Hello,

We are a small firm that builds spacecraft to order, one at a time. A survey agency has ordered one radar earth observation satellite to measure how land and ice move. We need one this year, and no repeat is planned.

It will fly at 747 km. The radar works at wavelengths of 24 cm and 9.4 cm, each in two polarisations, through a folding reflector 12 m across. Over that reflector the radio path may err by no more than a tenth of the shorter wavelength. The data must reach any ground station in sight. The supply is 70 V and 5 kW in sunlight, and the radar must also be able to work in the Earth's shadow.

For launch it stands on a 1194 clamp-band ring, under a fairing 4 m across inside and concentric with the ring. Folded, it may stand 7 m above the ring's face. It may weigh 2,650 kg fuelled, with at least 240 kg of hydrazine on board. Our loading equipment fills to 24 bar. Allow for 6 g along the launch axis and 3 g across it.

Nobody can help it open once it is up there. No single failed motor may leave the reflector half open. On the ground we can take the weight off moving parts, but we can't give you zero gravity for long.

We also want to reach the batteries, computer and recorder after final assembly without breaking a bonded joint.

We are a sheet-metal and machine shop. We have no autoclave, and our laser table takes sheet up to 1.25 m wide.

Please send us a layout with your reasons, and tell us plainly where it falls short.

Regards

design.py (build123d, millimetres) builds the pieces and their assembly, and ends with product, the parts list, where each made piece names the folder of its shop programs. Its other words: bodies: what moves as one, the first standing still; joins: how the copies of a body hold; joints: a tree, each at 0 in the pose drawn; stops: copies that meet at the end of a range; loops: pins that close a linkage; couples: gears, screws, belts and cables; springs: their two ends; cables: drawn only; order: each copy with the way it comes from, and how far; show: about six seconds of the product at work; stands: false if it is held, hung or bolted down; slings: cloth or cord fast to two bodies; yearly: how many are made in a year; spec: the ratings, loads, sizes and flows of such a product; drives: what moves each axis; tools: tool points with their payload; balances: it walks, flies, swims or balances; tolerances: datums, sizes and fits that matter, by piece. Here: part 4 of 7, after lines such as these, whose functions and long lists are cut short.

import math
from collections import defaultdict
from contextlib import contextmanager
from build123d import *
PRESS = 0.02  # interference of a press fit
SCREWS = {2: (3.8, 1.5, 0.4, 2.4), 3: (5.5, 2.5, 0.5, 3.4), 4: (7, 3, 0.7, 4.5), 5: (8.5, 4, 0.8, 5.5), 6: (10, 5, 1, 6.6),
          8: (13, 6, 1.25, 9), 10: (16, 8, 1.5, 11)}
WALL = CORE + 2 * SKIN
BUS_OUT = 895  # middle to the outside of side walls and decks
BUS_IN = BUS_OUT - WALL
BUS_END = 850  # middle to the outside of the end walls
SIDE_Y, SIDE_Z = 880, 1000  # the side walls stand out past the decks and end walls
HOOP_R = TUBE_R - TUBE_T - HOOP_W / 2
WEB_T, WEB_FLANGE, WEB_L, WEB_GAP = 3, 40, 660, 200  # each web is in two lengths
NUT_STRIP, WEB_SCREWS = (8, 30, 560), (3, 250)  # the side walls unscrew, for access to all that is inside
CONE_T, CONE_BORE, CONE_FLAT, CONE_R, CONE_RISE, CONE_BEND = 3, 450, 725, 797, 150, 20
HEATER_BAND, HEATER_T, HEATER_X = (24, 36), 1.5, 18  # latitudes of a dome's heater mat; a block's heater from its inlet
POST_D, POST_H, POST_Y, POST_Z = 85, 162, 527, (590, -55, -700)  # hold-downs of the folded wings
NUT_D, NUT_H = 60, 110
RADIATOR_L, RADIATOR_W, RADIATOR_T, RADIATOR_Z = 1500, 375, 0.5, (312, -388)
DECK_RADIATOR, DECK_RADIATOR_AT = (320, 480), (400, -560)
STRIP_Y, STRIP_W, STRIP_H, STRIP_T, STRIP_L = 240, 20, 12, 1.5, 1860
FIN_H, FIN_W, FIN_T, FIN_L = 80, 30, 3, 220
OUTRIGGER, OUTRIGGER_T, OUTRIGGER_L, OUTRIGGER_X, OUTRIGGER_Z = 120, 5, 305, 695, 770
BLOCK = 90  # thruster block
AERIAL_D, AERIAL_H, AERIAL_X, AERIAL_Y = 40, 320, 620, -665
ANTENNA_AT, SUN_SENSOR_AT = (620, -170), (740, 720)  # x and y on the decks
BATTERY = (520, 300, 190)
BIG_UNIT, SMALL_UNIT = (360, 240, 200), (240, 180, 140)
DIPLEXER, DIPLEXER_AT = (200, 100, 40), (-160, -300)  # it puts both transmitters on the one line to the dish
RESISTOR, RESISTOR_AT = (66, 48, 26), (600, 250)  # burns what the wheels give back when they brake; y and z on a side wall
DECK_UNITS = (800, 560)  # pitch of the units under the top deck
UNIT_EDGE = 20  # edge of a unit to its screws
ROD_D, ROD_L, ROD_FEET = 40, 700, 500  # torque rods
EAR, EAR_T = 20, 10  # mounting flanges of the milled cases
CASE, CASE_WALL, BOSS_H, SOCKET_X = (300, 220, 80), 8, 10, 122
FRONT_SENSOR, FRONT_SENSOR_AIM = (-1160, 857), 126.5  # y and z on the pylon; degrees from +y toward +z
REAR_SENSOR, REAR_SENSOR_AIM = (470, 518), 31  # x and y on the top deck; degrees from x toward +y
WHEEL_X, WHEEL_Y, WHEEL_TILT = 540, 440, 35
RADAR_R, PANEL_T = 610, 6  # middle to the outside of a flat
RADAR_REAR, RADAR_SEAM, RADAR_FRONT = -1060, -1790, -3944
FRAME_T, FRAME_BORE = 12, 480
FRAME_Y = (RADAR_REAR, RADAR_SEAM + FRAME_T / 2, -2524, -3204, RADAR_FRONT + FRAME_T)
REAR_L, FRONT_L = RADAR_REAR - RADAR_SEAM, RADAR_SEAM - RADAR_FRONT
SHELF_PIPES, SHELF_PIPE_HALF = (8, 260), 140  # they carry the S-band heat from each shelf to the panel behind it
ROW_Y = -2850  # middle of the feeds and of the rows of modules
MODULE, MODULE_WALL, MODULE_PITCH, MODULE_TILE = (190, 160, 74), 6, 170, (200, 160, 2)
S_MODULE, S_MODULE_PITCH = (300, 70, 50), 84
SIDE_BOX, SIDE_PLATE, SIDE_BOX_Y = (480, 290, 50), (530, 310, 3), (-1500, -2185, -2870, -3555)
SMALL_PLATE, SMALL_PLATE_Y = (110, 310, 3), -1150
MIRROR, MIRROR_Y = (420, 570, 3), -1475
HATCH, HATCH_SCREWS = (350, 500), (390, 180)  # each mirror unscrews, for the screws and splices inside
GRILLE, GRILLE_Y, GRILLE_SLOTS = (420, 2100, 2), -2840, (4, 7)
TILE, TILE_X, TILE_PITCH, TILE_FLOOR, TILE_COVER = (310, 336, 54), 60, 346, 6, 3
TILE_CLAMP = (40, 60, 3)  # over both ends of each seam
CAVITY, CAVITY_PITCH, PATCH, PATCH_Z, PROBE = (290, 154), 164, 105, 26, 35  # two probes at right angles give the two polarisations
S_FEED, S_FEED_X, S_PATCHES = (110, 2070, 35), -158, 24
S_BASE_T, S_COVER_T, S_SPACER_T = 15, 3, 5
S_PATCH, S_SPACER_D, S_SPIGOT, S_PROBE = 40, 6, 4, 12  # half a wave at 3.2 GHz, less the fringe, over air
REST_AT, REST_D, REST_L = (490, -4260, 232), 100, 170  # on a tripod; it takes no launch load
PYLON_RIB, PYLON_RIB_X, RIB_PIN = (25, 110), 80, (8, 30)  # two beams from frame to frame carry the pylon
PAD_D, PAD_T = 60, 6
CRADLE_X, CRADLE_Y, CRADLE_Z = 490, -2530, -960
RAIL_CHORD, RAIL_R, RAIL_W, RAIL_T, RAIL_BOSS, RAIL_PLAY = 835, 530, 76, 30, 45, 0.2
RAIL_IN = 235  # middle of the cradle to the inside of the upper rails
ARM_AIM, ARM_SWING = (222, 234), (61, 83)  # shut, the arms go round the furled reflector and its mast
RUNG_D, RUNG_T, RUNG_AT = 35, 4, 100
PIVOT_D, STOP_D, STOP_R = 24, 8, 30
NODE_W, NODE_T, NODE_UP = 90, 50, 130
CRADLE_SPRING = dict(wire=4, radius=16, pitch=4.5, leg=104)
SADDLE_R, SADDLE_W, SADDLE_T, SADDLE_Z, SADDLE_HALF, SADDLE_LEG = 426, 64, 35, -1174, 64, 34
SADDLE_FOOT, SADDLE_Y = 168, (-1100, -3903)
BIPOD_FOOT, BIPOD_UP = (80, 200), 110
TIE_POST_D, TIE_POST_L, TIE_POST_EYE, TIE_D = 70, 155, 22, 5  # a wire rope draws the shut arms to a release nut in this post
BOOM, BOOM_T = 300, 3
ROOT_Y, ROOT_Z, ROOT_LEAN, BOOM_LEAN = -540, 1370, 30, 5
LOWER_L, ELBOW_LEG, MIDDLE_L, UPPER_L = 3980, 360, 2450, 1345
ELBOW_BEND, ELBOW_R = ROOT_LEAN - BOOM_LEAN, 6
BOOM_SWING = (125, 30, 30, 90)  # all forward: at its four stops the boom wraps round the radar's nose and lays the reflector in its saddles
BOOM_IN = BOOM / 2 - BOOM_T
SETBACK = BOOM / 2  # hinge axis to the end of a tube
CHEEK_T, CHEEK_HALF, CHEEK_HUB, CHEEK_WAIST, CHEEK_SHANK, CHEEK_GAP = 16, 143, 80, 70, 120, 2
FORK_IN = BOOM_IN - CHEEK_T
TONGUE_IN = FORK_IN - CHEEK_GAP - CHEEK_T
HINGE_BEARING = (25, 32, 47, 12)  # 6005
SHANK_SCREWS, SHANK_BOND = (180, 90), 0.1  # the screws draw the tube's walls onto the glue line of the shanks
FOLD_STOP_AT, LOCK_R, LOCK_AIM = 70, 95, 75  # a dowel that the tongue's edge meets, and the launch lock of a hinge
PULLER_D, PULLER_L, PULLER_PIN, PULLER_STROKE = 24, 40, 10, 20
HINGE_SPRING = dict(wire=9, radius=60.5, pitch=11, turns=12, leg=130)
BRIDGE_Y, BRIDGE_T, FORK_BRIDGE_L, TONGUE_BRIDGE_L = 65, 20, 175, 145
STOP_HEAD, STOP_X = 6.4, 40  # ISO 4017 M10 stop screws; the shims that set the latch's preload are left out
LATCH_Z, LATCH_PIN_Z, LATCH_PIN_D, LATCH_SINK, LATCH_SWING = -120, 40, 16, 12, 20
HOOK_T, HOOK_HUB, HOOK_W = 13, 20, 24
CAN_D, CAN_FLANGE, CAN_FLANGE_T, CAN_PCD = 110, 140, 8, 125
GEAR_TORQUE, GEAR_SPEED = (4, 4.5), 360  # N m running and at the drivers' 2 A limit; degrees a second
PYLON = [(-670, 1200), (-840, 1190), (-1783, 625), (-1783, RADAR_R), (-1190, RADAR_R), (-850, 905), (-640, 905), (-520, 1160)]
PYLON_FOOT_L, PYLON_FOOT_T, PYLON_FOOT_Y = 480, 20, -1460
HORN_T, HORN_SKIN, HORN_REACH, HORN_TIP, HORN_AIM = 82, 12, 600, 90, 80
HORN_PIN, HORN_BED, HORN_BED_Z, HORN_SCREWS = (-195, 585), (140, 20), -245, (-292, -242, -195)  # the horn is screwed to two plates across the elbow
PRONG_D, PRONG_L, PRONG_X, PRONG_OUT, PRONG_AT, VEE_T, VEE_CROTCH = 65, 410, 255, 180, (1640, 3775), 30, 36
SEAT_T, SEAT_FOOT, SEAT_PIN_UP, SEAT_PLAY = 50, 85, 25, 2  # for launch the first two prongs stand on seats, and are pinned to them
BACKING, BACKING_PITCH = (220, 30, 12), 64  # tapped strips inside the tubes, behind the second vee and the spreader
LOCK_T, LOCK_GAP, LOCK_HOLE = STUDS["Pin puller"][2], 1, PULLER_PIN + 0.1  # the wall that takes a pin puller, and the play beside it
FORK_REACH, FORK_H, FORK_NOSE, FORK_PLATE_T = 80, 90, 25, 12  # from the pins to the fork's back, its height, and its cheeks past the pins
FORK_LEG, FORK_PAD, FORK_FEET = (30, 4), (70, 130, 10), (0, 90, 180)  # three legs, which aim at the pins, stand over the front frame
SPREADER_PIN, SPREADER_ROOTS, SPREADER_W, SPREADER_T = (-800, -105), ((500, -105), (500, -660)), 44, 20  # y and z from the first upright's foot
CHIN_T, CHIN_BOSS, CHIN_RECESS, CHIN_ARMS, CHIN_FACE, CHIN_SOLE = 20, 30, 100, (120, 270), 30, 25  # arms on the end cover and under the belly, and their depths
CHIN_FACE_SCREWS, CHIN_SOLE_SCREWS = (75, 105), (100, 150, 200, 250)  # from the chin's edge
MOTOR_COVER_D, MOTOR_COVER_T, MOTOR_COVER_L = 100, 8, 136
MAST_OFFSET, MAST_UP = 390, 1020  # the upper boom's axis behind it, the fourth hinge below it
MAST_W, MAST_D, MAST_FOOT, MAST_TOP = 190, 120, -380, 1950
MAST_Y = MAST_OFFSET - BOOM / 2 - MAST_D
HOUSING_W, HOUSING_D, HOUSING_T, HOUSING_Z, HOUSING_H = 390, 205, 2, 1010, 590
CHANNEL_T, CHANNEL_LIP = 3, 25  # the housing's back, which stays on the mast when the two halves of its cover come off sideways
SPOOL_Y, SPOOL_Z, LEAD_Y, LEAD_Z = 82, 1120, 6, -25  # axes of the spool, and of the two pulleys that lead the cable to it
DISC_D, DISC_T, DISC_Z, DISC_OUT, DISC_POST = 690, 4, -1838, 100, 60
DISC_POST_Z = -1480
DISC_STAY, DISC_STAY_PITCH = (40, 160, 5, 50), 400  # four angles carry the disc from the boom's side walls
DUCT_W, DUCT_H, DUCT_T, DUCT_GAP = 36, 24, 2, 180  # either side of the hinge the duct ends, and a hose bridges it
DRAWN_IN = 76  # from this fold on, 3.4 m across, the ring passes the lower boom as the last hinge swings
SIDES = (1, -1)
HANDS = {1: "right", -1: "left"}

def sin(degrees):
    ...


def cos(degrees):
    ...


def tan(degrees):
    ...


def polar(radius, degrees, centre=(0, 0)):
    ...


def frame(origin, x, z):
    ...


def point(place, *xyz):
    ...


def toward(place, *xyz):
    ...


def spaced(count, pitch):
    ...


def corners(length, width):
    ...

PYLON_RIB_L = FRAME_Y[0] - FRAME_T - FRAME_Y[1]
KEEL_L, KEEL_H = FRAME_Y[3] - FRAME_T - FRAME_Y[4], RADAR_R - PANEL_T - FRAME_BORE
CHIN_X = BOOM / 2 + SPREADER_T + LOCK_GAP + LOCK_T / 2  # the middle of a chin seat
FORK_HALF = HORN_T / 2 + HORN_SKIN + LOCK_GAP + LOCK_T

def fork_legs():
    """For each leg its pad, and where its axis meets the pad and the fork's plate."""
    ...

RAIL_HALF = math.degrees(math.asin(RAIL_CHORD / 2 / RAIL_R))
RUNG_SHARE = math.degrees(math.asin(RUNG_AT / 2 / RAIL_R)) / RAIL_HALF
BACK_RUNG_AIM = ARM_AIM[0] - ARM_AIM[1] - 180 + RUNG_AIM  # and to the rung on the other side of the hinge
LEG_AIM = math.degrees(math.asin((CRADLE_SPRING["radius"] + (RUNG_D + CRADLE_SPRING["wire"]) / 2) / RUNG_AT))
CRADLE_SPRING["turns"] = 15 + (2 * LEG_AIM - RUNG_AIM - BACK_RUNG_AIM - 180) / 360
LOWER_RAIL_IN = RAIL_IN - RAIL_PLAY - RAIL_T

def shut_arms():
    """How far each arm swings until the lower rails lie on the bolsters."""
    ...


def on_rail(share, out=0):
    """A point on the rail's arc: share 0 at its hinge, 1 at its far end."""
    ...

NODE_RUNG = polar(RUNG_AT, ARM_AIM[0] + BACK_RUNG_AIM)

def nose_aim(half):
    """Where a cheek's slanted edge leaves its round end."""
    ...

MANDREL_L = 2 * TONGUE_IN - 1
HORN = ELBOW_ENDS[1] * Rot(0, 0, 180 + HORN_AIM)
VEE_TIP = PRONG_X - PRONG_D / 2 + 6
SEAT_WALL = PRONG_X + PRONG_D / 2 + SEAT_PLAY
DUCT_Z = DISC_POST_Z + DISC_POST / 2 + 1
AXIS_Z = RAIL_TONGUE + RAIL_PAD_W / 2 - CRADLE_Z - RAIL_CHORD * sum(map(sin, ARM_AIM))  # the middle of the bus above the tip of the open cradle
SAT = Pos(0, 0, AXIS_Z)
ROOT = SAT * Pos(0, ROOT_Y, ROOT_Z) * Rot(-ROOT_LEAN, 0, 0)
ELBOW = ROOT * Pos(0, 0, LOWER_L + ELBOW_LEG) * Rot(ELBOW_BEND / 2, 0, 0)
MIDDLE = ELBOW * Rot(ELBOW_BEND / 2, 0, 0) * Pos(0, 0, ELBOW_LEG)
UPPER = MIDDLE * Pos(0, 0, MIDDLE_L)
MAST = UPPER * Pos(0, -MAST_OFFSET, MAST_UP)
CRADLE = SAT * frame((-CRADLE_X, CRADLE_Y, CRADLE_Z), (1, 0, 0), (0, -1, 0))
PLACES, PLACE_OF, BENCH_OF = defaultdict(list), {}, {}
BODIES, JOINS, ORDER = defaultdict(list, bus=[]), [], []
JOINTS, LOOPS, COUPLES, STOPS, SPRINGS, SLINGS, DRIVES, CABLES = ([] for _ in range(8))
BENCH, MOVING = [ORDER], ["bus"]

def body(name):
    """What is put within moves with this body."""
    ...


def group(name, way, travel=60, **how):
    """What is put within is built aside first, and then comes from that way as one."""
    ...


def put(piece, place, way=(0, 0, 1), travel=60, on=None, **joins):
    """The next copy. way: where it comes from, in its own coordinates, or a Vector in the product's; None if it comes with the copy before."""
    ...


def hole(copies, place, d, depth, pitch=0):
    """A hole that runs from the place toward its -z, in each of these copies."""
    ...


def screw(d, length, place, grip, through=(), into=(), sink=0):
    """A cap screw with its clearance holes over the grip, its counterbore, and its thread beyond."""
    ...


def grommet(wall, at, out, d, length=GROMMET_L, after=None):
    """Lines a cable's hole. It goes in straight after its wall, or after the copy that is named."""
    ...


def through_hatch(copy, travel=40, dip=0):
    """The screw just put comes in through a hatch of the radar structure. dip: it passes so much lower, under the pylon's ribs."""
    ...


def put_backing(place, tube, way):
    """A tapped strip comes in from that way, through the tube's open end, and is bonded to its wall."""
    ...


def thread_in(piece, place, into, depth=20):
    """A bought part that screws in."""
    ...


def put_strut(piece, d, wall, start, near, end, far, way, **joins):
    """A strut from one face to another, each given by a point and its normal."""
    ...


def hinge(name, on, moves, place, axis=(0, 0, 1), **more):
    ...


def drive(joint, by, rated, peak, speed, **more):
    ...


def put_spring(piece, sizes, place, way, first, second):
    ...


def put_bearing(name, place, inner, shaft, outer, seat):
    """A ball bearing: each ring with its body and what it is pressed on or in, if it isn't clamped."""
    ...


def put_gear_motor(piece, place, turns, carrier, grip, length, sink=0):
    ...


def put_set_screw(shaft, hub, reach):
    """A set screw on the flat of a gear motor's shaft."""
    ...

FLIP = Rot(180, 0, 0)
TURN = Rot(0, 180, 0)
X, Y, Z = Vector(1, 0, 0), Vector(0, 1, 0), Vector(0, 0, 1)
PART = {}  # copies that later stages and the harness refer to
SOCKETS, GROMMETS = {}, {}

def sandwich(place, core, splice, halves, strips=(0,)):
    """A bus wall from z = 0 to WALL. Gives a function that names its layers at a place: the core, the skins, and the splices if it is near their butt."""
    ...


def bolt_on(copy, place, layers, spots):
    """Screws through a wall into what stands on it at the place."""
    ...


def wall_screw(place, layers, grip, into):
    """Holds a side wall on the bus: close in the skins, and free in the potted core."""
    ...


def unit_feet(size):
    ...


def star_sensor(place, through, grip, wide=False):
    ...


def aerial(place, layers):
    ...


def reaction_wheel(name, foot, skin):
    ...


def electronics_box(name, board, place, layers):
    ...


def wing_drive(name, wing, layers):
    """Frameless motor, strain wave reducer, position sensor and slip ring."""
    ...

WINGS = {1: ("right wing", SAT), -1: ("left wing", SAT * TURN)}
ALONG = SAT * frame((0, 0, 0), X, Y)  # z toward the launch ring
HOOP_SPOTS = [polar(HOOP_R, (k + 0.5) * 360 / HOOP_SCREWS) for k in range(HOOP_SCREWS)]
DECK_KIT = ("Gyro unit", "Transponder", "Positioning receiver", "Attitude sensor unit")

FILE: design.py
def decks():
    for up, name in ((-1, "Bottom"), (1, "Top")):
        place = SAT * Pos(0, 0, up * BUS_IN) * (Pos() if up > 0 else TURN)
        inside, outside = place * TURN, place * Pos(0, 0, WALL)
        with group("deck", Z * up, 500):
            layers = PART["deck", up] = sandwich(place, f"{name} core", "Deck splice", [(f"{name} front skin", Pos(0, -BUS_END / 2), -Y), (f"{name} rear skin", Pos(0, BUS_END / 2), Y)])
            skins = layers(place)[1:5:2]
            for side in SIDES:
                at = SAT * frame((side * BUS_IN, 0, up * BUS_IN), X * -side, Y * -side * up)
                PART["cleat", side, "deck", up] = put("Cleat", at, Z * -up, glue=skins)
            aerial(outside * Pos(-AERIAL_X, AERIAL_Y), layers)
            for piece, (x, y), pitch in (("Sun sensor", SUN_SENSOR_AT, 40), ("Positioning antenna", ANTENNA_AT, 50))[: 1 + (up > 0)]:
                for side in SIDES:
                    at = outside * Pos(side * x, y)
                    bolt_on(put(piece, at), at, layers, [(a, 0) for a in spaced(2, pitch)])
            if up < 0:
                for k, (x, y) in enumerate(corners(2 * WHEEL_X, 2 * WHEEL_Y)):
                    foot = inside * Pos(x, y) * Rot(0, 0, math.degrees(math.atan2(-y / WHEEL_Y, -x / WHEEL_X)))
                    reaction_wheel(f"wheel {k + 1}", foot, layers(foot)[1])
                gimbal_foot(layers)
                at = inside * Pos(*DIPLEXER_AT)
                SOCKETS["Diplexer"] = put("Diplexer", at)
                bolt_on(SOCKETS["Diplexer"], at, layers, unit_feet(DIPLEXER))
            else:
                for side in SIDES:
                    at = outside * Pos(side * REAR_SENSOR[0], REAR_SENSOR[1]) * Rot(0, 0, 90 - side * (90 - REAR_SENSOR_AIM))
                    star_sensor(at, layers(at), WALL)
                for piece, (x, y) in zip(DECK_KIT, corners(*DECK_UNITS)):
                    SOCKETS[piece] = put(piece, inside * Pos(x, y))
                    bolt_on(SOCKETS[piece], inside * Pos(x, y), layers, unit_feet(SMALL_UNIT))
                for side in SIDES:
                    at = outside * Pos(side * DECK_RADIATOR_AT[0], DECK_RADIATOR_AT[1])
                    sheet = put("Deck radiator", at, glue=layers(at)[2])
                    for x, y in unit_feet(SMALL_UNIT)[1::2]:
                        hole(sheet, outside * Pos(side * DECK_UNITS[0] / 2 + x, y - DECK_UNITS[1] / 2, RADIATOR_T), 14, RADIATOR_T)
                for at in (inside * Pos(0, 50), inside * Pos(140, -400) * Rot(0, 0, 90)):
                    bolt_on(put("Torque rod", at), at, layers, [(x, 0) for x in spaced(2, ROD_FEET)])
        JOINS.extend([skin, PART["web", 2 + up, course], "glue"] for course, skin in enumerate(skins))


BATTERY_AT, BOX_AT, UNIT_AT = (390, -230), (300, 250), (300, 620)  # y and z on a side wall
SIDE_KIT = {1: (("power unit", "Power board", "Computer"), ("drive unit 1", "Drive board", "Ka-band transmitter")),
            -1: (("firing unit", "Firing board", "Recorder"), ("drive unit 2", "Drive board", "Ka-band transmitter"))}


def side_walls():
    for side in SIDES:
        inside = SAT * frame((side * BUS_IN, 0, 0), Y, X * -side)
        outside = SAT * frame((side * BUS_OUT, 0, 0), Y, X * side)
        with group("side wall", X * side, 300):
            place = SAT * frame((BUS_IN if side > 0 else -BUS_OUT, 0, 0), Y, X)
            layers = PART["side", side] = sandwich(place, "Side core", "Side splice", [("Side front skin", Pos(), -X), ("Side rear skin", Pos(SIDE_Y / 2, 0), X)])
            outer = 2 if side > 0 else 1
            wing_drive(*WINGS[side], layers)
            for end in SIDES:
                for z in POST_Z:
                    at = outside * Pos(end * POST_Y, side * z)
                    post = PART["post", side, end, z] = put("Hold-down post", at)
                    screw(8, 45, at * Pos(0, 0, -WALL) * FLIP, WALL, layers(at), post)
                    PART["nut", side] = put("Release nut", at * Pos(0, 0, POST_H - NUT_H), travel=120, glue=post)
                    put("Post fin", at * Pos(-end * (POST_D + FIN_L + 10) / 2, 0) * frame((0, 0, 0), Z, X * -side), (1, 0, 0), glue=layers(at)[outer])
            heads = []
            for end, (name, board, piece) in zip((-1, 1), SIDE_KIT[side]):
                battery, box, unit = (inside * Pos(end * y, -side * z) for y, z in (BATTERY_AT, BOX_AT, UNIT_AT))
                SOCKETS["battery", side, end] = put("Battery", battery)
                bolt_on(SOCKETS["battery", side, end], battery, layers, unit_feet(BATTERY))
                electronics_box(name, board, box, layers)
                if board == "Drive board":
                    at, feet = inside * Pos(end * RESISTOR_AT[0], -side * RESISTOR_AT[1]), [(x, 0) for x in spaced(2, RESISTOR[0] - UNIT_EDGE)]
                    PART["resistor", side] = put("Brake resistor", at)
                    bolt_on(PART["resistor", side], at, layers, feet)
                    heads += [at * Pos(*foot) for foot in feet]
                SOCKETS["unit", side, end] = put(piece, unit)
                bolt_on(SOCKETS["unit", side, end], unit, layers, unit_feet(BIG_UNIT))
                heads += [battery * Pos(x, y) for x, y in unit_feet(BATTERY)] + [box * Pos(x, y) for x, y in corners(CASE[0] + EAR, CASE[1] - 2 * EAR)]
            if side < 0:
                at = inside * Pos(-700, 430) * Rot(0, 0, 90)
                bolt_on(put("Torque rod", at), at, layers, [(x, 0) for x in spaced(2, ROD_FEET)])
                heads += [at * Pos(x, 0) for x in spaced(2, ROD_FEET)]
            else:
                at = inside * Pos(-640, -380) * Rot(0, 0, 90)
                SOCKETS["regulator"] = put("Bus regulator", at)
                bolt_on(SOCKETS["regulator"], at, layers, unit_feet(BIG_UNIT))
                heads += [at * Pos(x, y) for x, y in unit_feet(BIG_UNIT)]
            sheets = []
            for piece, z in zip(("Upper radiator", "Lower radiator"), RADIATOR_Z):
                sheets.append(put(piece, place * Pos(0, z, WALL if side > 0 else -RADIATOR_T), X * side, glue=layers(place)[outer:5:2]))
                for head in heads:
                    if abs(head.position.Z - AXIS_Z - z) < RADIATOR_W / 2:
                        hole(sheets[-1], head, 14, 2 * WALL)
            for y in spaced(2, 2 * STRIP_Y):
                put("Heat pipe", outside * Pos(y, STRIP_L / 2, RADIATOR_T + STRIP_H / 2) * Rot(90, 0, 0), X * side, glue=sheets)
        for course, middle in enumerate(spaced(2, WEB_L + WEB_GAP)):
            for y in spaced(*WEB_SCREWS):
                at = outside * Pos(middle + y, 0)
                wall_screw(at, [*layers(at), PART["web", 1 - side, course]], WALL + WEB_T, PART["nuts", 1 - side, course])
        for way in SIDES:
            spots = [("deck", y, way * (BUS_IN - 30)) for y in spaced(5, 360)] + [("end", way * (BUS_END - WALL - 30), z) for z in spaced(3, 740)]
            for kind, y, z in spots:
                at = outside * Pos(y, side * z)
                wall_screw(at, layers(at), WALL, PART["cleat", side, kind, way])


def thruster_block(seat, way, **joins):
    """With its heater and its inlet, to whose stub the fuel line is welded."""
    under = seat * FLIP
    with group("thruster block", way):
        block = put("Thruster block", seat, **joins)
        thread_in("Block heater", under * Pos(HEATER_X, 0), block, 24)
        thread_in("Line union", under, block, 16)
    hole(block, under, 6.4, BLOCK / 2 + 5)  # fuel passage
    return block


def thrusters():
    for end in SIDES:
        for x, z in corners(2 * OUTRIGGER_X, 2 * OUTRIGGER_Z):
            side, up = x / OUTRIGGER_X, z / OUTRIGGER_Z
            foot = SAT * frame((x, end * BUS_END, z), X * side, Y * end)
            arm = put("Outrigger", foot, glue=PART["end", end](foot)[2])
            seat = foot * Pos(OUTRIGGER / 2, 0, OUTRIGGER_L - BLOCK / 2 - 5) * Rot(0, 90, 0)
            seat = seat * Rot(0, 0, 90 if toward(seat, 0, 1, 0).Z * up > 0 else 180)
            block = PART["block", end, side, up] = thruster_block(seat, toward(seat, 0, 0, 1))
            hole(arm, seat, 50, OUTRIGGER_T)
            for a, b in ((-1, 1), (1, -1)):
                screw(5, 45, seat * Pos(30 * a, 30 * b, 40), 40, block, arm, sink=BLOCK - 40)
            middle = point(seat, 0, 0, BLOCK / 2)
            for piece, aim in (("Large thruster", Y * end), ("Small thruster" if end < 0 else "Large thruster" if up > 0 else "Port plug", Z * up)):
                port = frame(middle + aim * BLOCK / 2, X, aim)
                hole(block, port, 6.4, BLOCK / 2 + 5)  # fuel passage
                PART.setdefault(("thrusters", block), []).append(thread_in(piece, port, block))
            PART["lid", block] = put("Outrigger lid", foot * Pos(0, 0, OUTRIGGER_L), glue=arm)  # once the line is welded and tested
    middle = Vector(0, BUS_END + BLOCK / 2, AXIS_Z - OUTRIGGER_Z)
    block = PART["middle block"] = thruster_block(frame(middle - X * BLOCK / 2, Y, X), Y, glue=PART["end", 1](SAT)[2::2])
    for piece, aim in (("Large thruster", Y), ("Port plug", Z)):
        PART.setdefault(("thrusters", block), []).append(thread_in(piece, frame(middle + aim * BLOCK / 2, X, aim), block))


def flat(k, y):
    """A place on the radar structure's k-th flat, counted from the top toward +x."""
    return SAT * Rot(0, 45 * k, 0) * Pos(0, y, RADAR_R)


def radar_box(case, size, board, place, panel, feet, roof):
    with group("radar box", toward(place, 0, 0, 1)):
        box = put(case, place)
        put(board, place * Pos(0, 0, size[2] - roof) * FLIP, travel=80, glue=box)
    for x, y in feet:
        screw(5, 16, place * Pos(x, y, EAR_T), EAR_T, box, panel)
    hole(panel, place, 16, PANEL_T)
    grommet(panel, place.position, toward(place, 0, 0, 1), 16)
    return box


def hatches(*flats):
    width, pitch = HATCH_SCREWS
    for k in flats:
        cover = put("Mirror", flat(k, MIRROR_Y))
        for x, y in [(x, y) for x in spaced(2, width) for y in spaced(4, pitch)] + [(0, y) for y in spaced(2, 3 * pitch)]:
            screw(4, 10, flat(k, MIRROR_Y) * Pos(x, y, MIRROR[2]), MIRROR[2], cover, PART["rear"][k])


def rib_pin(place, rib, beam):
    """Flush with the frame; it takes the pylon's lift in shear. Its hole is reamed through frame and beam together, once they are bonded."""
    d, length = RIB_PIN
    hole([rib, beam], place, d - PRESS, length + 4)
    put("Rib pin", place * Pos(0, 0, -length), travel=length, press=[rib, beam])

def radar_structure():
    rear_y, front_y = RADAR_REAR - REAR_L / 2, RADAR_SEAM - FRONT_L / 2
    cone = put("Adapter cone", ALONG * Pos(0, 0, RADAR_REAR), (0, 0, -1), 250)
    with group("radar structure", -Y):
        ribs, shelves, heads = [], {}, []
        for piece, k in (("Unit shelf", 4), ("Module shelf", 2), ("Module shelf", 6)):
            seat = flat(k, front_y) * Pos(0, 0, FRAME_BORE - RADAR_R) * TURN
            top = seat * Pos(0, 0, PANEL_T)
            with group("shelf", -Y, FRONT_L):
                shelf = shelves[k] = put(piece, seat, glue=ribs)
                if piece == "Unit shelf":
                    for y in spaced(4, 540):
                        unit = SOCKETS["S-band", len(heads) // 4] = put("S-band unit", top * Pos(0, y))
                        for a, b in unit_feet(BIG_UNIT):
                            heads.append(seat * Pos(a, y + b) * FLIP)
                            screw(6, 20, heads[-1], PANEL_T, shelf, unit)
                else:
                    for y in spaced(24, S_MODULE_PITCH):
                        module = put("S-band module", top * Pos(0, y))
                        for x in spaced(2, S_MODULE[0] + EAR):
                            screw(5, 16, top * Pos(x, y, EAR_T), EAR_T, module, shelf)
            if not ribs:
                for y in FRAME_Y[1:]:
                    ribs.append(put("Radar frame", ALONG * Pos(0, 0, y - FRAME_T), glue=shelf))
                    BENCH[-1][-1] = {"put": ribs[-1:], "path": [[0, 0, -10], [0, -FRONT_L, 0]]}
        beams, keels = PART["pylon ribs"], PART["keel ribs"] = {}, {}
        beam_pins = [(side, side * PYLON_RIB_X, RADAR_R - PANEL_T - PYLON_RIB[1] / 2 + z) for side in SIDES for z in spaced(3, 35)]
        for side in SIDES:
            beams[side] = put("Pylon rib", flat(0, FRAME_Y[1] + PYLON_RIB_L / 2) * Pos(side * PYLON_RIB_X, 0, -PANEL_T - PYLON_RIB[1]), glue=ribs[0])
            x = side * CHIN_X
            keels[side] = put("Keel rib", SAT * frame((x, FRAME_Y[4] + KEEL_L / 2, -FRAME_BORE - KEEL_H / 2), Y, X), -Z, KEEL_H, glue=[*ribs[-2:], shelves[4]])
            for z in CHIN_FACE_SCREWS:
                screw(8, 30, SAT * frame((x, FRAME_Y[3], z - RADAR_R), X, Y), FRAME_T, ribs[-2], keels[side])
        for side, x, z in beam_pins:
            rib_pin(SAT * frame((x, FRAME_Y[1] - FRAME_T, z), X, -Y), ribs[0], beams[side])
        front, rear = PART["front"], PART["rear"] = {}, {}
        for k, piece in enumerate(("Feed panel", "Module panel", "Side panel", "Lower panel", "Bottom panel", "Lower panel", "Side panel", "Module panel")):
            pipes = [put("Shelf heat pipe", flat(k, front_y + y) * Pos(0, 0, FRAME_BORE - RADAR_R) * Rot(90, 0, 0), (0, 1, 0), 130, glue=shelves[k]) for y in spaced(*SHELF_PIPES) if k in shelves]
            front[k] = put(piece, flat(k, front_y) * Pos(0, 0, -PANEL_T), glue=ribs + pipes + [*keels.values()] * (k == 4))
            rear[k] = put({0: "Rear top panel", 2: "Rear side panel", 4: "Rear panel", 6: "Rear side panel"}.get(k, "Hatch panel"), flat(k, rear_y) * Pos(0, 0, -PANEL_T), glue=ribs[:1] + [*beams.values()] * (k == 0))
        for head in heads:  # a key reaches the S-band units' screws
            hole(front[4], head * Pos(0, 0, RADAR_R - FRAME_BORE), 12, PANEL_T)
        last = put("Radar frame", ALONG * Pos(0, 0, RADAR_REAR - FRAME_T), glue=[*rear.values(), *beams.values()])
        for side, x, z in beam_pins:
            rib_pin(SAT * frame((x, RADAR_REAR, z), X, Y), last, beams[side])
        for k in range(8):
            corner = SAT * Rot(0, 45 * k + 22.5, 0) * frame((0, RADAR_REAR, RADAR_R / cos(22.5)), X, -Y)
            PART["corner", k] = put("Corner cap", corner, (0, 1, 0), glue=[panels[j % 8] for panels in (front, rear) for j in (k, k + 1)])
        for k in (1, 7):
            for y in spaced(12, MODULE_PITCH):
                at = flat(k, ROW_Y + y)
                box = radar_box("Module case", MODULE, "Module board", at, front[k], [(x, 0) for x in spaced(2, MODULE[0] + EAR)], MODULE_WALL)
                put("Module radiator", at * Pos(0, 0, MODULE[2]), glue=box)
        for k in (2, 6):
            for y in SIDE_BOX_Y:
                at = flat(k, y) * Rot(0, 0, 90)
                box = radar_box("Radar case", SIDE_BOX, "Radar board", at, (rear if y > RADAR_SEAM else front)[k], corners(SIDE_BOX[0] + EAR, SIDE_BOX[1] - 2 * EAR), CASE_WALL)
                put("Case radiator", at * Pos(0, 0, SIDE_BOX[2]), glue=box)
            put("Small radiator", flat(k, SMALL_PLATE_Y) * Rot(0, 0, 90), glue=rear[k])
        hatches(1, 7)
        for k in (3, 5):
            PART["grille", k] = put("Grille", flat(k, GRILLE_Y), glue=front[k])
        covers = []
        for y in spaced(6, TILE_PITCH):
            at = flat(0, ROW_Y + y) * Pos(TILE_X, 0)
            tray = put("Feed tray", at)
            for a, b in corners(TILE[0] - 70, CAVITY_PITCH):
                screw(5, 12, at * Pos(a, b, TILE_FLOOR), TILE_FLOOR, tray, front[0])
            for b in spaced(2, CAVITY_PITCH):
                put("Feed patch", at * Pos(0, b, PATCH_Z), glue=tray)
                for probe in (Pos(PROBE, 0), Pos(0, PROBE)):
                    hole([tray, front[0]], at * Pos(0, b, TILE_FLOOR) * probe, 6, TILE_FLOOR + PANEL_T)
            covers.append(put("Feed cover", at * Pos(0, 0, TILE[2]), glue=tray))
            for x in spaced(2, TILE[0] - TILE_CLAMP[0]) if len(covers) > 1 else ():
                put("Tile clamp", at * Pos(x, -TILE_PITCH / 2, TILE[2] + TILE_COVER), glue=covers[-2:])
        at = flat(0, ROW_Y) * Pos(S_FEED_X, 0)
        base = put("S-feed base", at)
        for a, b in corners(82, S_FEED[1] - 300):
            screw(5, 20, at * Pos(a, b, S_BASE_T), S_BASE_T, base, front[0])
        for y in spaced(S_PATCHES, S_FEED[1] / S_PATCHES):
            hole(base, at * Pos(0, y, S_BASE_T), S_SPIGOT, S_BASE_T)
            spacer = put("S-feed spacer", at * Pos(0, y, S_BASE_T), glue=base)
            put("S-feed patch", at * Pos(0, y, S_BASE_T + S_SPACER_T), glue=spacer)
        put("S-feed cover", at, glue=base)
    for x, y in HOOP_SPOTS:
        through_hatch(screw(8, 30, ALONG * Pos(x, y, RADAR_REAR - FRAME_T) * FLIP, FRAME_T + CONE_T, [last, cone], PART["front hoop"]),
                      dip=PYLON_RIB[1] * (abs(x) < 2 * PYLON_RIB_X and point(ALONG, x, y, 0).Z > AXIS_Z))
    PART.update({"front frame": ribs[-1], "cone": cone})


NOSE = SAT * frame((0, RADAR_FRONT, 0), X, -Y)
CHIN = SAT * Pos(0, RADAR_FRONT - PANEL_T, -RADAR_R)


def end_cover():
    place = NOSE
    cover = PART["end cover"] = put("End cover", place)
    for degrees in range(0, 360, 45):
        if degrees not in FORK_FEET:
            screw(6, 20, place * Pos(*polar(HOOP_R, degrees), PANEL_T), PANEL_T, cover, PART["front frame"])
    apex = point(SAT, *REST_AT)
    with group("tripod", -Y):
        rest = put("Boom rest", frame(apex, Y, X))
        for piece, x, z in (("Long tripod leg", -570, 230), ("Short tripod leg", 570, 230), ("Low tripod leg", 570, -230)):
            foot = point(place, x, z, PANEL_T + PAD_T)
            down = (foot - apex).normalized()
            hole(rest, frame(apex + down * 120, down.cross(Z), down), 16.25, 90)
            with group("tripod leg", down, 80):
                pad = put("Strut pad", place * Pos(x, z, PANEL_T), glue=cover)
                put_strut(piece, 16, 0, foot, Y, apex + down * 30, down, -Y, weld=pad, glue=rest)


def nose_locks():
    """The fork for the elbow's horn, and the seats for the mast's spreader."""
    cover, rib, pads = PART["end cover"], PART["front frame"], []
    back = HORN_LOCK * frame((0, FORK_REACH + FORK_PLATE_T, 0), X, -Y)
    with group("horn fork", -Y):
        base = put("Fork plate", back)
        for piece, (pad, foot, head) in zip(("Side fork leg", "Top fork leg", "Side fork leg"), fork_legs()):
            leg = put_strut(piece, *FORK_LEG, head, Y, foot, Y, Y, weld=base)  # TIG
            pads.append((pad, put("Fork pad", pad, Y, weld=leg)))
        fork = put("Horn fork", HORN_LOCK * frame((0, FORK_REACH, 0), X, -Z), -Y)
        for x, z in corners(76, 50):
            screw(8, 20, back * Pos(x, z) * FLIP, FORK_PLATE_T, base, fork)
        for side, hand in HANDS.items():
            pin_puller(f"{hand} horn lock", sideways(HORN_LOCK, side, FORK_HALF), fork)
    for pad, copy in pads:
        for y in spaced(2, FORK_PAD[1] - 26):
            screw(8, 30, pad * Pos(0, y, FORK_PAD[2]), FORK_PAD[2] + PANEL_T, [copy, cover], rib)
    for side, hand in HANDS.items():
        seat, keel, x = put("Chin seat", CHIN * frame((side * CHIN_X, 0, 0), Y, X), -Y - Z), PART["keel ribs"][side], side * CHIN_X
        for z in CHIN_FACE_SCREWS:
            screw(8, 65, CHIN * frame((x, -CHIN_FACE, z), X, -Y), CHIN_FACE + PANEL_T + FRAME_T, [seat, cover, rib], keel)
        for y in CHIN_SOLE_SCREWS:
            screw(8, 45, CHIN * Pos(x, y, -CHIN_SOLE) * FLIP, CHIN_SOLE + PANEL_T, [seat, PART["front"][4]], keel)
        pin_puller(f"{hand} mast lock", sideways(STOWED_MAST * Pos(0, *SPREADER_PIN), side, CHIN_X + LOCK_T / 2), seat)


ARM_SHUT = shut_arms()


def cradle():
    for y, panels in zip(SADDLE_Y, (PART["rear"], PART["front"])):
        saddle = put("Saddle", SAT * frame((0, y, SADDLE_Z), X, -Y), -Z)
        for k, side in ((3, 1), (5, -1)):
            for x in spaced(2, 36):
                screw(6, 40, flat(k, y - SADDLE_T / 2) * Pos(side * SADDLE_FOOT + x, 0, SADDLE_LEG), SADDLE_LEG, saddle, panels[k])
    node_z = RAIL_IN - RAIL_PLAY - NODE_T / 2
    for side, k in ((1, 3), (-1, 5)):
        place = SAT * frame((side * CRADLE_X, CRADLE_Y, CRADLE_Z), X * -side, Y * side)
        with group("cradle frame", (0, -0.3, -1), 20):
            rung = put("Short rung", place * Pos(*NODE_RUNG, 1 - RAIL_IN))
            nodes = {end: put("Cradle node", place * Pos(0, 0, end * node_z), (0, 0, end), glue=rung) for end in SIDES}
            sole = flat(k, CRADLE_Y) * Pos(-side * BIPOD_UP, 0, GRILLE[2])
            legs = []
            for end, piece in ((1, "Right bipod strut"), (-1, "Left bipod strut")):
                top = point(sole, 0, side * end * 40, PAD_T)
                legs.append(put_strut(piece, 30, 4, point(place, -10, NODE_UP, end * node_z), Z, top, toward(sole, 0, 0, 1), Z, weld=nodes[end]))
                start = point(place, NODE_W / 2 + 15, 100, end * node_z)
                at = flat(4, start.Y) * Pos(-side * 100, 0)
                cross = put_strut("Cross strut", 25, 4, start, X, point(at, 0, 0, PAD_T), Z, X * -side, weld=nodes[end])
                put("Strut pad", at, Z, weld=cross, glue=PART["front"][4])
            put("Bipod foot", sole, (0, 0, -1), weld=legs, glue=PART["grille", k])
            at = SAT * frame((side * 400, RADAR_REAR, -545), X, -Y)
            drag = put_strut("Drag strut", 30, 4, point(place, -22, 105, side * (node_z + NODE_T / 2)), Y, point(at, 0, 0, PAD_T), Y, Y, weld=nodes[side])
            put("Strut pad", at, Y, weld=drag, glue=PART["cone"])
        if side > 0:
            seat = place * frame((0, TIE_POST_EYE, 0), X, -Y)
            with group("tie post", -Z):
                holder = PART["tie post"] = put("Tie post", seat)
                put("Release nut", seat * Pos(0, 0, TIE_POST_L - NUT_H), travel=120, glue=holder)
            hole(holder, place * Pos(0, 0, TIE_POST_D / 2), PIVOT_D, TIE_POST_D)
            put("Cradle shaft", place * Pos(0, 0, -RAIL_IN - RAIL_T), -Y, 540, glue=[*nodes.values(), holder])
    parent, holders, pivot = "bus", nodes, CRADLE
    for k, (name, inside, rung) in enumerate((("Upper", RAIL_IN, "Long rung"), ("Lower", LOWER_RAIL_IN, "Short rung"))):
        arm, place = f"{name.lower()} cradle arm", pivot * Rot(0, 0, ARM_AIM[k])
        with group(arm, toward(place, 1, 0, 0), 120), body(arm):
            rails = {-1: put(f"{name} rail", place * Pos(0, 0, -inside - RAIL_T))}
            rungs = [put(rung, place * Pos(*on_rail(share), k - inside - RAIL_T), glue=rails[-1]) for share in (RUNG_SHARE, 1 - RUNG_SHARE)]
            braces = [put_strut(f"{name} brace", (25, 14)[k], (4, 0)[k], point(place, *on_rail(a), -inside), Y, point(place, *on_rail(b), inside), Y, -Y, weld=rails[-1])
                      for a, b in ([(0.82, 0.18)], [(0.18, 0.48), (0.82, 0.52)])[k]]
            rails[1] = put(f"{name} rail", place * Pos(0, 0, inside), glue=rungs, weld=braces)
        coil = place * Rot(0, 0, BACK_RUNG_AIM - LEG_AIM + 180) * Pos(0, 0, -CRADLE_SPRING["turns"] * CRADLE_SPRING["pitch"] / 2)
        put_spring("Cradle spring", CRADLE_SPRING, coil, toward(place, 0, 1, 0), parent, arm)
        put("Cradle shaft", place * Pos(0, 0, -RAIL_IN - RAIL_T), -Y, 540, on=parent, glue=holders.values())
        for end in SIDES:
            pin = put("Stop pin", place * Pos(-STOP_R, 0, end * RAIL_IN - 25), (0, 0, end), on=parent, press=holders[end])
        hinge(arm, parent, arm, place, range=[0, ARM_SWING[k]])
        STOPS.extend({"joint": arm, "at": at, "between": [rails[-1], pin]} for at in (0, ARM_SWING[k]))
        parent, holders, pivot = arm, rails, pivot * Pos(*polar(RAIL_CHORD, ARM_AIM[k]))
    put("Cradle shaft", pivot * Pos(0, 0, -RAIL_IN - RAIL_T), -Y, 540, on=arm, glue=rails.values())
    shut = polar(RAIL_CHORD, ARM_AIM[1] + sum(ARM_SHUT), polar(RAIL_CHORD, ARM_AIM[0] + ARM_SHUT[0]))
    rope = math.dist(shut, (2 * CRADLE_X, TIE_POST_EYE - TIE_POST_L)) - 55
    way = [point(place, *on_rail(1 - k / 4 * math.degrees(rope / RAIL_R) / (2 * RAIL_HALF), RUNG_D / 2 + TIE_D), 0) for k in (4, 3, 2, 1)]
    stud = put("Tie stud", frame(way[0], Y, way[0] - way[1]), toward(place, 0, -1, 0), on=arm)  # let go, the rope springs back along the arm
    eye = [point(place, *polar((PIVOT_D + TIE_D) / 2 + 4, RAIL_HALF + angle, (RAIL_CHORD, 0)), 0) for angle in (-90, -30, 30, 90)]
    cable(TIE_D, WIRE, arm, point(PLACE_OF[stud], 0, 0, 40), *way, *eye, point(place, *on_rail(0.95, 10), 0))


# A hinge's frame has the fork toward -z, the tongue toward +z and the latch toward +y.
HINGES = (ROOT, ROOT * Pos(0, 0, LOWER_L) * TURN, MIDDLE, UPPER)
LINKS = ("bus", "lower boom", "elbow", "middle boom", "upper boom")
BRIDGE_MID, BRIDGE_BACK = BRIDGE_Y + BRIDGE_T / 2, BRIDGE_Y + BRIDGE_T


def sideways(place, side, x):
    """On a hinge's axis, with z pointing outward."""
    return place * frame((side * x, 0, 0), Y * side, X * side)


def latch_bridge(k, way):
    """The fork's bridge with its stop screws, latch motor, hook and switches."""
    place, latch = HINGES[k], f"boom latch {k + 1}"
    with group("latch", way, 120):
        bridge = put("Fork bridge", place * frame((0, BRIDGE_BACK, 0), X, -Y))
        for x in spaced(2, 2 * STOP_X):
            at = place * Pos(x, BRIDGE_MID, -STOP_HEAD)
            hole(bridge, at, 10, 23, SCREWS[10][2])
            PART["stop", k] = put("Stop screw", at)
        back = place * frame((0, BRIDGE_BACK, LATCH_Z), -X, Y)
        motor = PART["latch motor", k] = put_gear_motor("Gear motor", back * Pos(0, 0, LATCH_SINK - BRIDGE_T) * Rot(0, 0, -90), latch, bridge, 3.8, 10, sink=4.2)
        with body(latch):
            PART["hook", k] = put("Latch hook", back * Pos(0, 0, 0.3))
            put_set_screw(back * Pos(0, 0, 0.3 + HOOK_T / 2) * Rot(0, 0, -90), PART["hook", k], HOOK_HUB)
        at = back * Pos(-HOOK_HUB - 8.1, 60) * Rot(0, 0, -90)
        PART["switches", k] = [put("Latch switch", at * Pos(0, 0, z)) for z in (0, 6.4)]
        for x in spaced(2, 9.5):
            screw(2, 16, at * Pos(x, 0, 12.8), 12.8, into=bridge)
        if k == 0:
            cover = PART["motor cover"] = put("Motor cover", place * frame((0, BRIDGE_Y, LATCH_Z), X, -Y), travel=130)
            for x in spaced(2, MOTOR_COVER_D - MOTOR_COVER_T):
                screw(4, 30, back * Pos(x, 0, 0), BRIDGE_T, bridge, cover)
    hinge(latch, MOVING[-1], latch, back, (0, 0, -1), range=[0, LATCH_SWING])
    drive(latch, motor, *GEAR_TORQUE, GEAR_SPEED / 6)
    return bridge


def screw_fork(k, side, cheek, bridge):
    for z in (-90, -135):
        screw(8, 30, sideways(HINGES[k] * Pos(0, BRIDGE_MID, z), side, BOOM_IN), CHEEK_T, cheek, bridge)
    PART["fork", k, side] = cheek


def screw_shank(k, end, tube, role):
    """Through the tube's side walls into both cheeks of a tongue or a fork."""
    for side in SIDES:
        for y, z in corners(*SHANK_SCREWS):
            at = HINGES[k] * Pos(0, y, end * (SETBACK + CHEEK_SHANK / 2) + z)
            screw(6, 12, sideways(at, side, BOOM / 2), BOOM_T + SHANK_BOND, tube, PART[role, k, side])


def pin_puller(name, place, carrier, after=None):
    """A launch lock: pushed out, its pin holds what is folded, until it is fired."""
    case = PART[name] = thread_in("Pin puller", place, carrier, CHEEK_T)
    pin = put("Puller pin", place, None, on=name)
    hinge(name, MOVING[-1], name, place, (0, 0, -1), type="slide", range=[0, PULLER_STROKE], holds_by=[case, pin], **({"after": after} if after else {}))


def folded(k):
    """What moves first when one hinge is folded alone; the last needs the reflector drawn in."""
    return {f"boom latch {k + 1}": LATCH_SWING, **({"boom 1": 0, "boom 2": 0, "boom 3": 0, "reflector": DRAWN_IN} if k == 3 else {})}


def tongue(k, tube):
    place = HINGES[k]
    with group("tongue", toward(place, 0, 0, -1), CHEEK_SHANK + 10):
        bridge = PART["bridge", k] = put("Tongue bridge", place * frame((0, BRIDGE_BACK, TONGUE_BRIDGE_L / 2), X, -Y))
        for side in SIDES:
            cheek = PART["tongue", k, side] = put("Entry cheek" if side > 0 else "Tongue cheek", sideways(place, side, TONGUE_IN), glue=tube)
            for z in (70, 120):
                screw(8, 20, sideways(place * Pos(0, BRIDGE_MID, z), side, TONGUE_IN + 7), 7, cheek, bridge, sink=CHEEK_T - 7)
    screw_shank(k, 1, tube, "tongue")


def boom_hinge(k):
    """Spring, shaft, bearings, damper and potentiometer, once fork and tongue stand in line."""
    place, name = HINGES[k], f"boom {k + 1}"
    fork, inner = LINKS[k : k + 2][:: -1 if k == 1 else 1]
    damped = 1 if k > 1 else -1
    across = place * frame((0, 0, 0), Z, X)
    with group("spring", None, path=[list(toward(place, 0, -225, 0)), list(toward(place, 350, 0, 0))]):
        put("Spring mandrel", across * Pos(0, 0, -MANDREL_L / 2), on=inner)
        put_spring("Hinge spring", HINGE_SPRING, across * Pos(0, 0, -HINGE_SPRING["turns"] * HINGE_SPRING["pitch"] / 2), (0, 0, 1), fork, inner)
    shaft = put("Hinge shaft", across, travel=380, on=inner, press=[PART["tongue", k, side] for side in SIDES])
    for side in SIDES:
        put("Hinge spacer", sideways(place, side, TONGUE_IN + CHEEK_T), on=inner)
        put_bearing("Hinge", sideways(place, side, BOOM_IN - HINGE_BEARING[3]), inner, shaft, fork, PART["fork", k, side])
        face = sideways(place, side, BOOM_IN)
        if side == damped:
            kind = "Damper" if k in (1, 2) else "Root damper"
            cup = PART["damper", k] = put(f"{kind} can", face, on=fork)
            put(f"{kind} rotor", place * frame((side * (BOOM_IN + 2), 0, 0), Z, X * side), None, on=inner)
        else:
            put("Bearing keeper", face, on=fork)
            PART["pot", k] = put("Potentiometer", face * Pos(0, 0, 10), on=fork)
            put("Potentiometer rotor", face * Pos(0, 0, 10), None, on=inner, glue=shaft)  # a retaining compound that lets go when the cap is drawn off
            cup = PART["cap", k] = put("Sensor cap", face, on=fork, glue=PART["pot", k])
        with body(fork):
            for j in range(4):
                screw(6, 20, face * Pos(*polar(CAN_PCD / 2, 45 + 90 * j), CAN_FLANGE_T), CAN_FLANGE_T, cup, PART["fork", k, side])
    at = place * frame((0, BRIDGE_Y, LATCH_PIN_Z), X, Y)
    hole(PART["bridge", k], at * FLIP, LATCH_PIN_D - PRESS, BRIDGE_T)
    pin = put("Latch pin", at, on=inner, press=PART["bridge", k])
    hinge(name, *LINKS[k : k + 2], place, (-1 if k == 1 else 1, 0, 0), range=[0, BOOM_SWING[k]], holds_by=[PART["hook", k], pin], after=folded(k))
    STOPS.append({"joint": name, "at": 0, "between": [PART["stop", k], PART["bridge", k]]})
    shut = place * Rot(BOOM_SWING[k], 0, 0)  # the tongue, folded
    if k:
        spot = Rot(LOCK_AIM, 0, 0) * Pos(0, 0, LOCK_R)
        hole(PART["fork", k, 1], sideways(shut * spot, 1, BOOM_IN), PULLER_PIN + 0.1, CHEEK_T)
        with body(inner):
            pin_puller(f"boom lock {k + 1}", sideways(place * spot, 1, TONGUE_IN) * FLIP, PART["tongue", k, 1], {**folded(k), name: BOOM_SWING[k]})
        BENCH[-1][-1] = {"put": BENCH[-1][-1]["put"], "path": [list(toward(place, -30, 0, 0)), list(toward(place, 0, -120, 0))]}
    if k in (1, 2):
        spot = shut * Rot(90 - nose_aim(CHEEK_HALF), 0, 0) * Pos(0, FOLD_STOP_AT, CHEEK_HUB + LATCH_PIN_D / 2)
        for side in SIDES:
            hole(PART["fork", k, side], sideways(spot, side, BOOM_IN), LATCH_PIN_D - PRESS, CHEEK_T)
            dowel = put("Fold stop", sideways(spot, side, BOOM_IN - 36), on=fork, press=PART["fork", k, side])
        STOPS.append({"joint": name, "at": BOOM_SWING[k], "between": [dowel, PART["tongue", k, side]]})


def prong_seats(prongs):
    """They stop the root's fold, and carry the lower boom through the launch."""
    along = Pos(0, SEAT_PIN_UP - PRONG_OUT - PRONG_L, PRONG_AT[0])
    shut = ROOT * Rot(BOOM_SWING[0], 0, 0) * along
    for side in SIDES:
        at = flat(side, shut.position.Y) * Pos(side * (SEAT_FOOT - RADAR_R * tan(22.5)), 0)
        seat = put("Prong seat", SAT * frame((0, shut.position.Y, 0), X * side, Y * -side), Z + X * side / 2, glue=PART["corner", min(side, 0) % 8])
        for y in spaced(2, 26):
            screw(6, 20, at * Pos(0, y, 15), 15, seat, PART["front"][side % 8])
        hole(prongs[side], sideways(ROOT * along, side, PRONG_X + PRONG_D / 2), PULLER_PIN + 0.2, PRONG_D)
        pin_puller(f"{HANDS[side]} root lock", sideways(shut, side, SEAT_WALL + CHEEK_T), seat, {**folded(0), "boom 1": BOOM_SWING[0]})
    STOPS.append({"joint": "boom 1", "at": BOOM_SWING[0], "between": [prongs[side], seat]})


def pylon():
    with group("pylon", Z):
        bridge = latch_bridge(0, Z)
        sole = flat(0, PYLON_FOOT_Y)
        cheeks, foot = [], None
        for side, piece in ((1, "Right pylon plate"), (-1, "Left pylon plate")):
            with group("pylon side", X * side):
                cheeks.append(put(piece, sideways(SAT * Pos(0, ROOT_Y, ROOT_Z), side, FORK_IN)))
                aim = Vector(0, cos(FRONT_SENSOR_AIM), sin(FRONT_SENSOR_AIM))
                star_sensor(SAT * frame((side * BOOM_IN, *FRONT_SENSOR), aim, X * side), cheeks[-1], CHEEK_T, wide=True)
            screw_fork(0, side, cheeks[-1], bridge)
            foot = foot or put("Pylon foot", sole, -X)
            for y in spaced(3, 200):
                screw(8, 30, sideways(sole * Pos(0, y, PYLON_FOOT_T / 2), side, BOOM_IN), CHEEK_T, cheeks[-1], foot)
        for piece, (a, b) in (("Pylon front", PYLON[1:3]), ("Pylon back", PYLON[6:8])):
            a, b = Vector(0, *a), Vector(0, *b)
            at = SAT * frame((a + b) / 2, X, (b - a).cross(X))
            PART[piece] = put(piece, at, glue=cheeks)
        PART["root drum"] = put("Harness drum", at * Pos(-70, -60, BOOM_T), glue=PART["Pylon back"])
    grip = PANEL_T + 24
    for side, rib in PART["pylon ribs"].items():
        for y in spaced(4, 130):
            at = sole * Pos(side * PYLON_RIB_X, y, -grip) * FLIP
            through_hatch(screw(8, 45, at, grip, [rib, PART["rear"][0]], foot, sink=PYLON_RIB[1] + PANEL_T - grip), PYLON_RIB[1] + 40)
    hatches(3, 5)

def boom():
    with group("lower boom", toward(ROOT, 0, 0, 1), 200), body("lower boom"):
        tube = PART["lower boom"] = put("Lower boom", ROOT * Pos(0, 0, SETBACK))
        rib = put("Bulkhead", ROOT * Pos(0, 0, PRONG_AT[0]), (0, 0, -1), PRONG_AT[0], glue=tube)
        strip = put_backing(ROOT * frame((0, -BOOM_IN, PRONG_AT[1]), X, Y), tube, toward(ROOT, 0, 0, SETBACK))
        tongue(0, tube)
        tongue(1, tube)
        for z, backing, gap in zip(PRONG_AT, (rib, strip), (SHANK_BOND, 0)):  # the second pair of prongs carries only itself
            vee = put("Rest vee", ROOT * Pos(0, -BOOM / 2, z - VEE_T / 2), (0, -1, 0), glue=tube)
            for x in spaced(2, 26):
                screw(8, 65, ROOT * frame((x, -BOOM / 2 - VEE_CROTCH, z), X, -Y), VEE_CROTCH + BOOM_T + gap, [vee, tube], backing)
            for side in SIDES:
                prong = PART["prong", z, side] = put("Rest prong", ROOT * frame((side * PRONG_X, -PRONG_OUT, z), X * side, -Y), X * side, glue=vee)
                middle = ROOT * Pos(0, -PRONG_OUT - PRONG_L / 2, z)
                hole(prong, sideways(middle, side, PRONG_X - PRONG_D / 2) * FLIP, 43, 6)
                screw(10, 65, sideways(middle, side, VEE_TIP + 46), 46, prong, vee, sink=PRONG_D - 52)
    boom_hinge(0)
    prong_seats({side: PART["prong", PRONG_AT[0], side] for side in SIDES})
    with group("elbow", toward(ROOT, 0, 0, 1), 200), body("elbow"):
        cheeks, bridges, beds = [], {}, {}
        for side in SIDES:
            cheeks.append(put("Elbow plate", ELBOW * frame((side * FORK_IN, 0, 0), Y, X * side)))
            for k, flip in ((1, -1), (2, 1)):
                bridges[k] = bridges.get(k) or latch_bridge(k, -X)
                screw_fork(k, side * flip, cheeks[-1], bridges[k])
                bed = HINGES[k] * Pos(0, HORN_BED[1] / 2 - BOOM_IN, HORN_BED_Z)
                beds[k] = beds.get(k) or put("Horn bed", bed * frame((0, HORN_BED[1] / 2, 0), X, -Y), -X)
                for z in spaced(2, 90):
                    screw(8, 30, sideways(bed * Pos(0, 0, z), side * flip, BOOM_IN), CHEEK_T, cheeks[-1], beds[k])
        across, out = sideways(ELBOW, 1, 0), (HORN_T + HORN_SKIN) / 2
        front = put("Elbow front", across, (-1, 0, 0), glue=[*cheeks, *beds.values()])
        horn = put("Horn core", across * Pos(0, 0, -HORN_T / 2), (-1, 0, 0), glue=front)
        for side in SIDES:
            skin = put("Horn skin", across * Pos(0, 0, side * out - HORN_SKIN / 2), X * side, glue=horn)
            hole([skin, horn], across * HORN * Pos(*HORN_PIN, HORN_T / 2 + HORN_SKIN), LOCK_HOLE, HORN_T + 2 * HORN_SKIN)
            for k, flip in ((1, -1), (2, 1)):
                for z in HORN_SCREWS[: 4 - k]:
                    screw(6, 40, HINGES[k] * frame((side * flip * out, HORN_BED[1] - BOOM_IN, z), X, Y), HORN_BED[1] + BOOM_T, [beds[k], front], skin)
        put("Elbow back", across, (1, 0, 0), glue=cheeks)
    boom_hinge(1)
    with group("middle boom", toward(MIDDLE, 0, 0, 1), 200), body("middle boom"):
        middle = PART["middle boom"] = put("Middle boom", MIDDLE * Pos(0, 0, SETBACK))
        tongue(2, middle)
        with group("fork", toward(MIDDLE, 0, 0, 1), CHEEK_SHANK + 10):
            bridge = latch_bridge(3, Z)
            for side in SIDES:
                screw_fork(3, side, put("Fork cheek", sideways(HINGES[3], side, FORK_IN), glue=middle), bridge)
        screw_shank(3, -1, middle, "fork")
        face, front = MAST_Y + MAST_D, toward(MAST, 0, -1, 0)
        stand = put("Cover post", MAST * frame((0, face, DISC_POST_Z), X, -Y), glue=middle)
        stays = []
        for side, z in ((side, DISC_Z + z) for side in SIDES for z in spaced(2, DISC_STAY_PITCH)):
            corner = MAST * frame((side * BOOM / 2, face - DISC_OUT, z), X * side, Z * side)
            stays.append((corner, put("Cover stay", corner, X * side, glue=middle)))
            for y in (18, 44):
                screw(5, 12, corner * Pos(DISC_STAY[2], DISC_OUT + y) * Rot(0, 90, 0), DISC_STAY[2], stays[-1][1], middle)
        at = MAST * frame((0, face - DISC_OUT, DISC_Z), X, -Y)
        disc = put("Launch cover", at)  # folded, it faces the end of the furled reflector
        for x in spaced(2, 32):
            screw(6, 20, at * Pos(x, DISC_POST_Z - DISC_Z, DISC_T), DISC_T, disc, stand)
        for corner, stay in stays:
            for z in spaced(2, 26):
                screw(5, 12, corner * frame((24, -DISC_T, z), X, -Y), DISC_T, disc, stay)
        put("Short duct", MAST * Pos(0, face - DUCT_H / 2, DUCT_Z), front, glue=middle)
    boom_hinge(2)
    with group("upper boom", toward(UPPER, 0, 0, 1), 200), body("upper boom"):
        upper = PART["upper boom"] = put("Upper boom", UPPER * Pos(0, 0, SETBACK))
        for side, root in ((side, root) for side in SIDES for root in SPREADER_ROOTS):
            along = (Vector(0, *SPREADER_PIN) - Vector(0, *root)).normalized()
            place = MAST * frame(Vector(side * BOOM_IN, *root) + along * 1.5 * BACKING_PITCH, along, X * -side)
            PART["backing", side, root] = put_backing(place, upper, toward(UPPER, 0, 0, -UPPER_L))
        tongue(3, upper)
        tip = UPPER * frame((0, 0, UPPER_L), Z, X)
        ends = [put("Boom cap side", tip * Pos(0, 0, z), (1, 0, 0), glue=upper) for z in (-BOOM_IN, BOOM_IN - BOOM_T)]
        put("Boom cap", tip * Pos(0, 0, -BOOM / 2), (1, 0, 0), 160, glue=ends)
    boom_hinge(3)
    STOPS.append({"joint": "boom 4", "at": BOOM_SWING[3], "between": [upper, middle]})


SPOOL = MAST * frame((0, SPOOL_Y, SPOOL_Z), -Y, X)
LEAD_AXLE = MAST * frame((0, LEAD_Y, LEAD_Z), -Y, X)
HOUSING = MAST * Pos(0, MAST_Y + MAST_D + CHANNEL_T, HOUSING_Z + HOUSING_H / 2) * Rot(0, 0, 180)
STOWED_ELBOW = ROOT * Rot(BOOM_SWING[0], 0, 0) * Pos(0, 0, LOWER_L) * Rot(BOOM_SWING[1], 0, 0) * Pos(0, 0, ELBOW_LEG) * Rot(ELBOW_BEND / 2, 0, 0)
STOWED_MAST = (STOWED_ELBOW * Rot(ELBOW_BEND / 2, 0, 0) * Pos(0, 0, ELBOW_LEG) * Rot(BOOM_SWING[2], 0, 0) * Pos(0, 0, MIDDLE_L) * Rot(BOOM_SWING[3], 0, 0)
               * Pos(0, -MAST_OFFSET, MAST_UP))
HORN_LOCK = Pos(point(sideways(STOWED_ELBOW, 1, 0) * HORN, *HORN_PIN))
CHIN_PIN = tuple((CHIN.inverse() * STOWED_MAST * Pos(0, *SPREADER_PIN)).position)[1:]


def put_pulley(axle, way, **joins):
    with group("pulley", way, 30):
        pulley = put("Cable pulley", axle)
        put("Pulley bearing", axle, press=[pulley, *joins.values()])
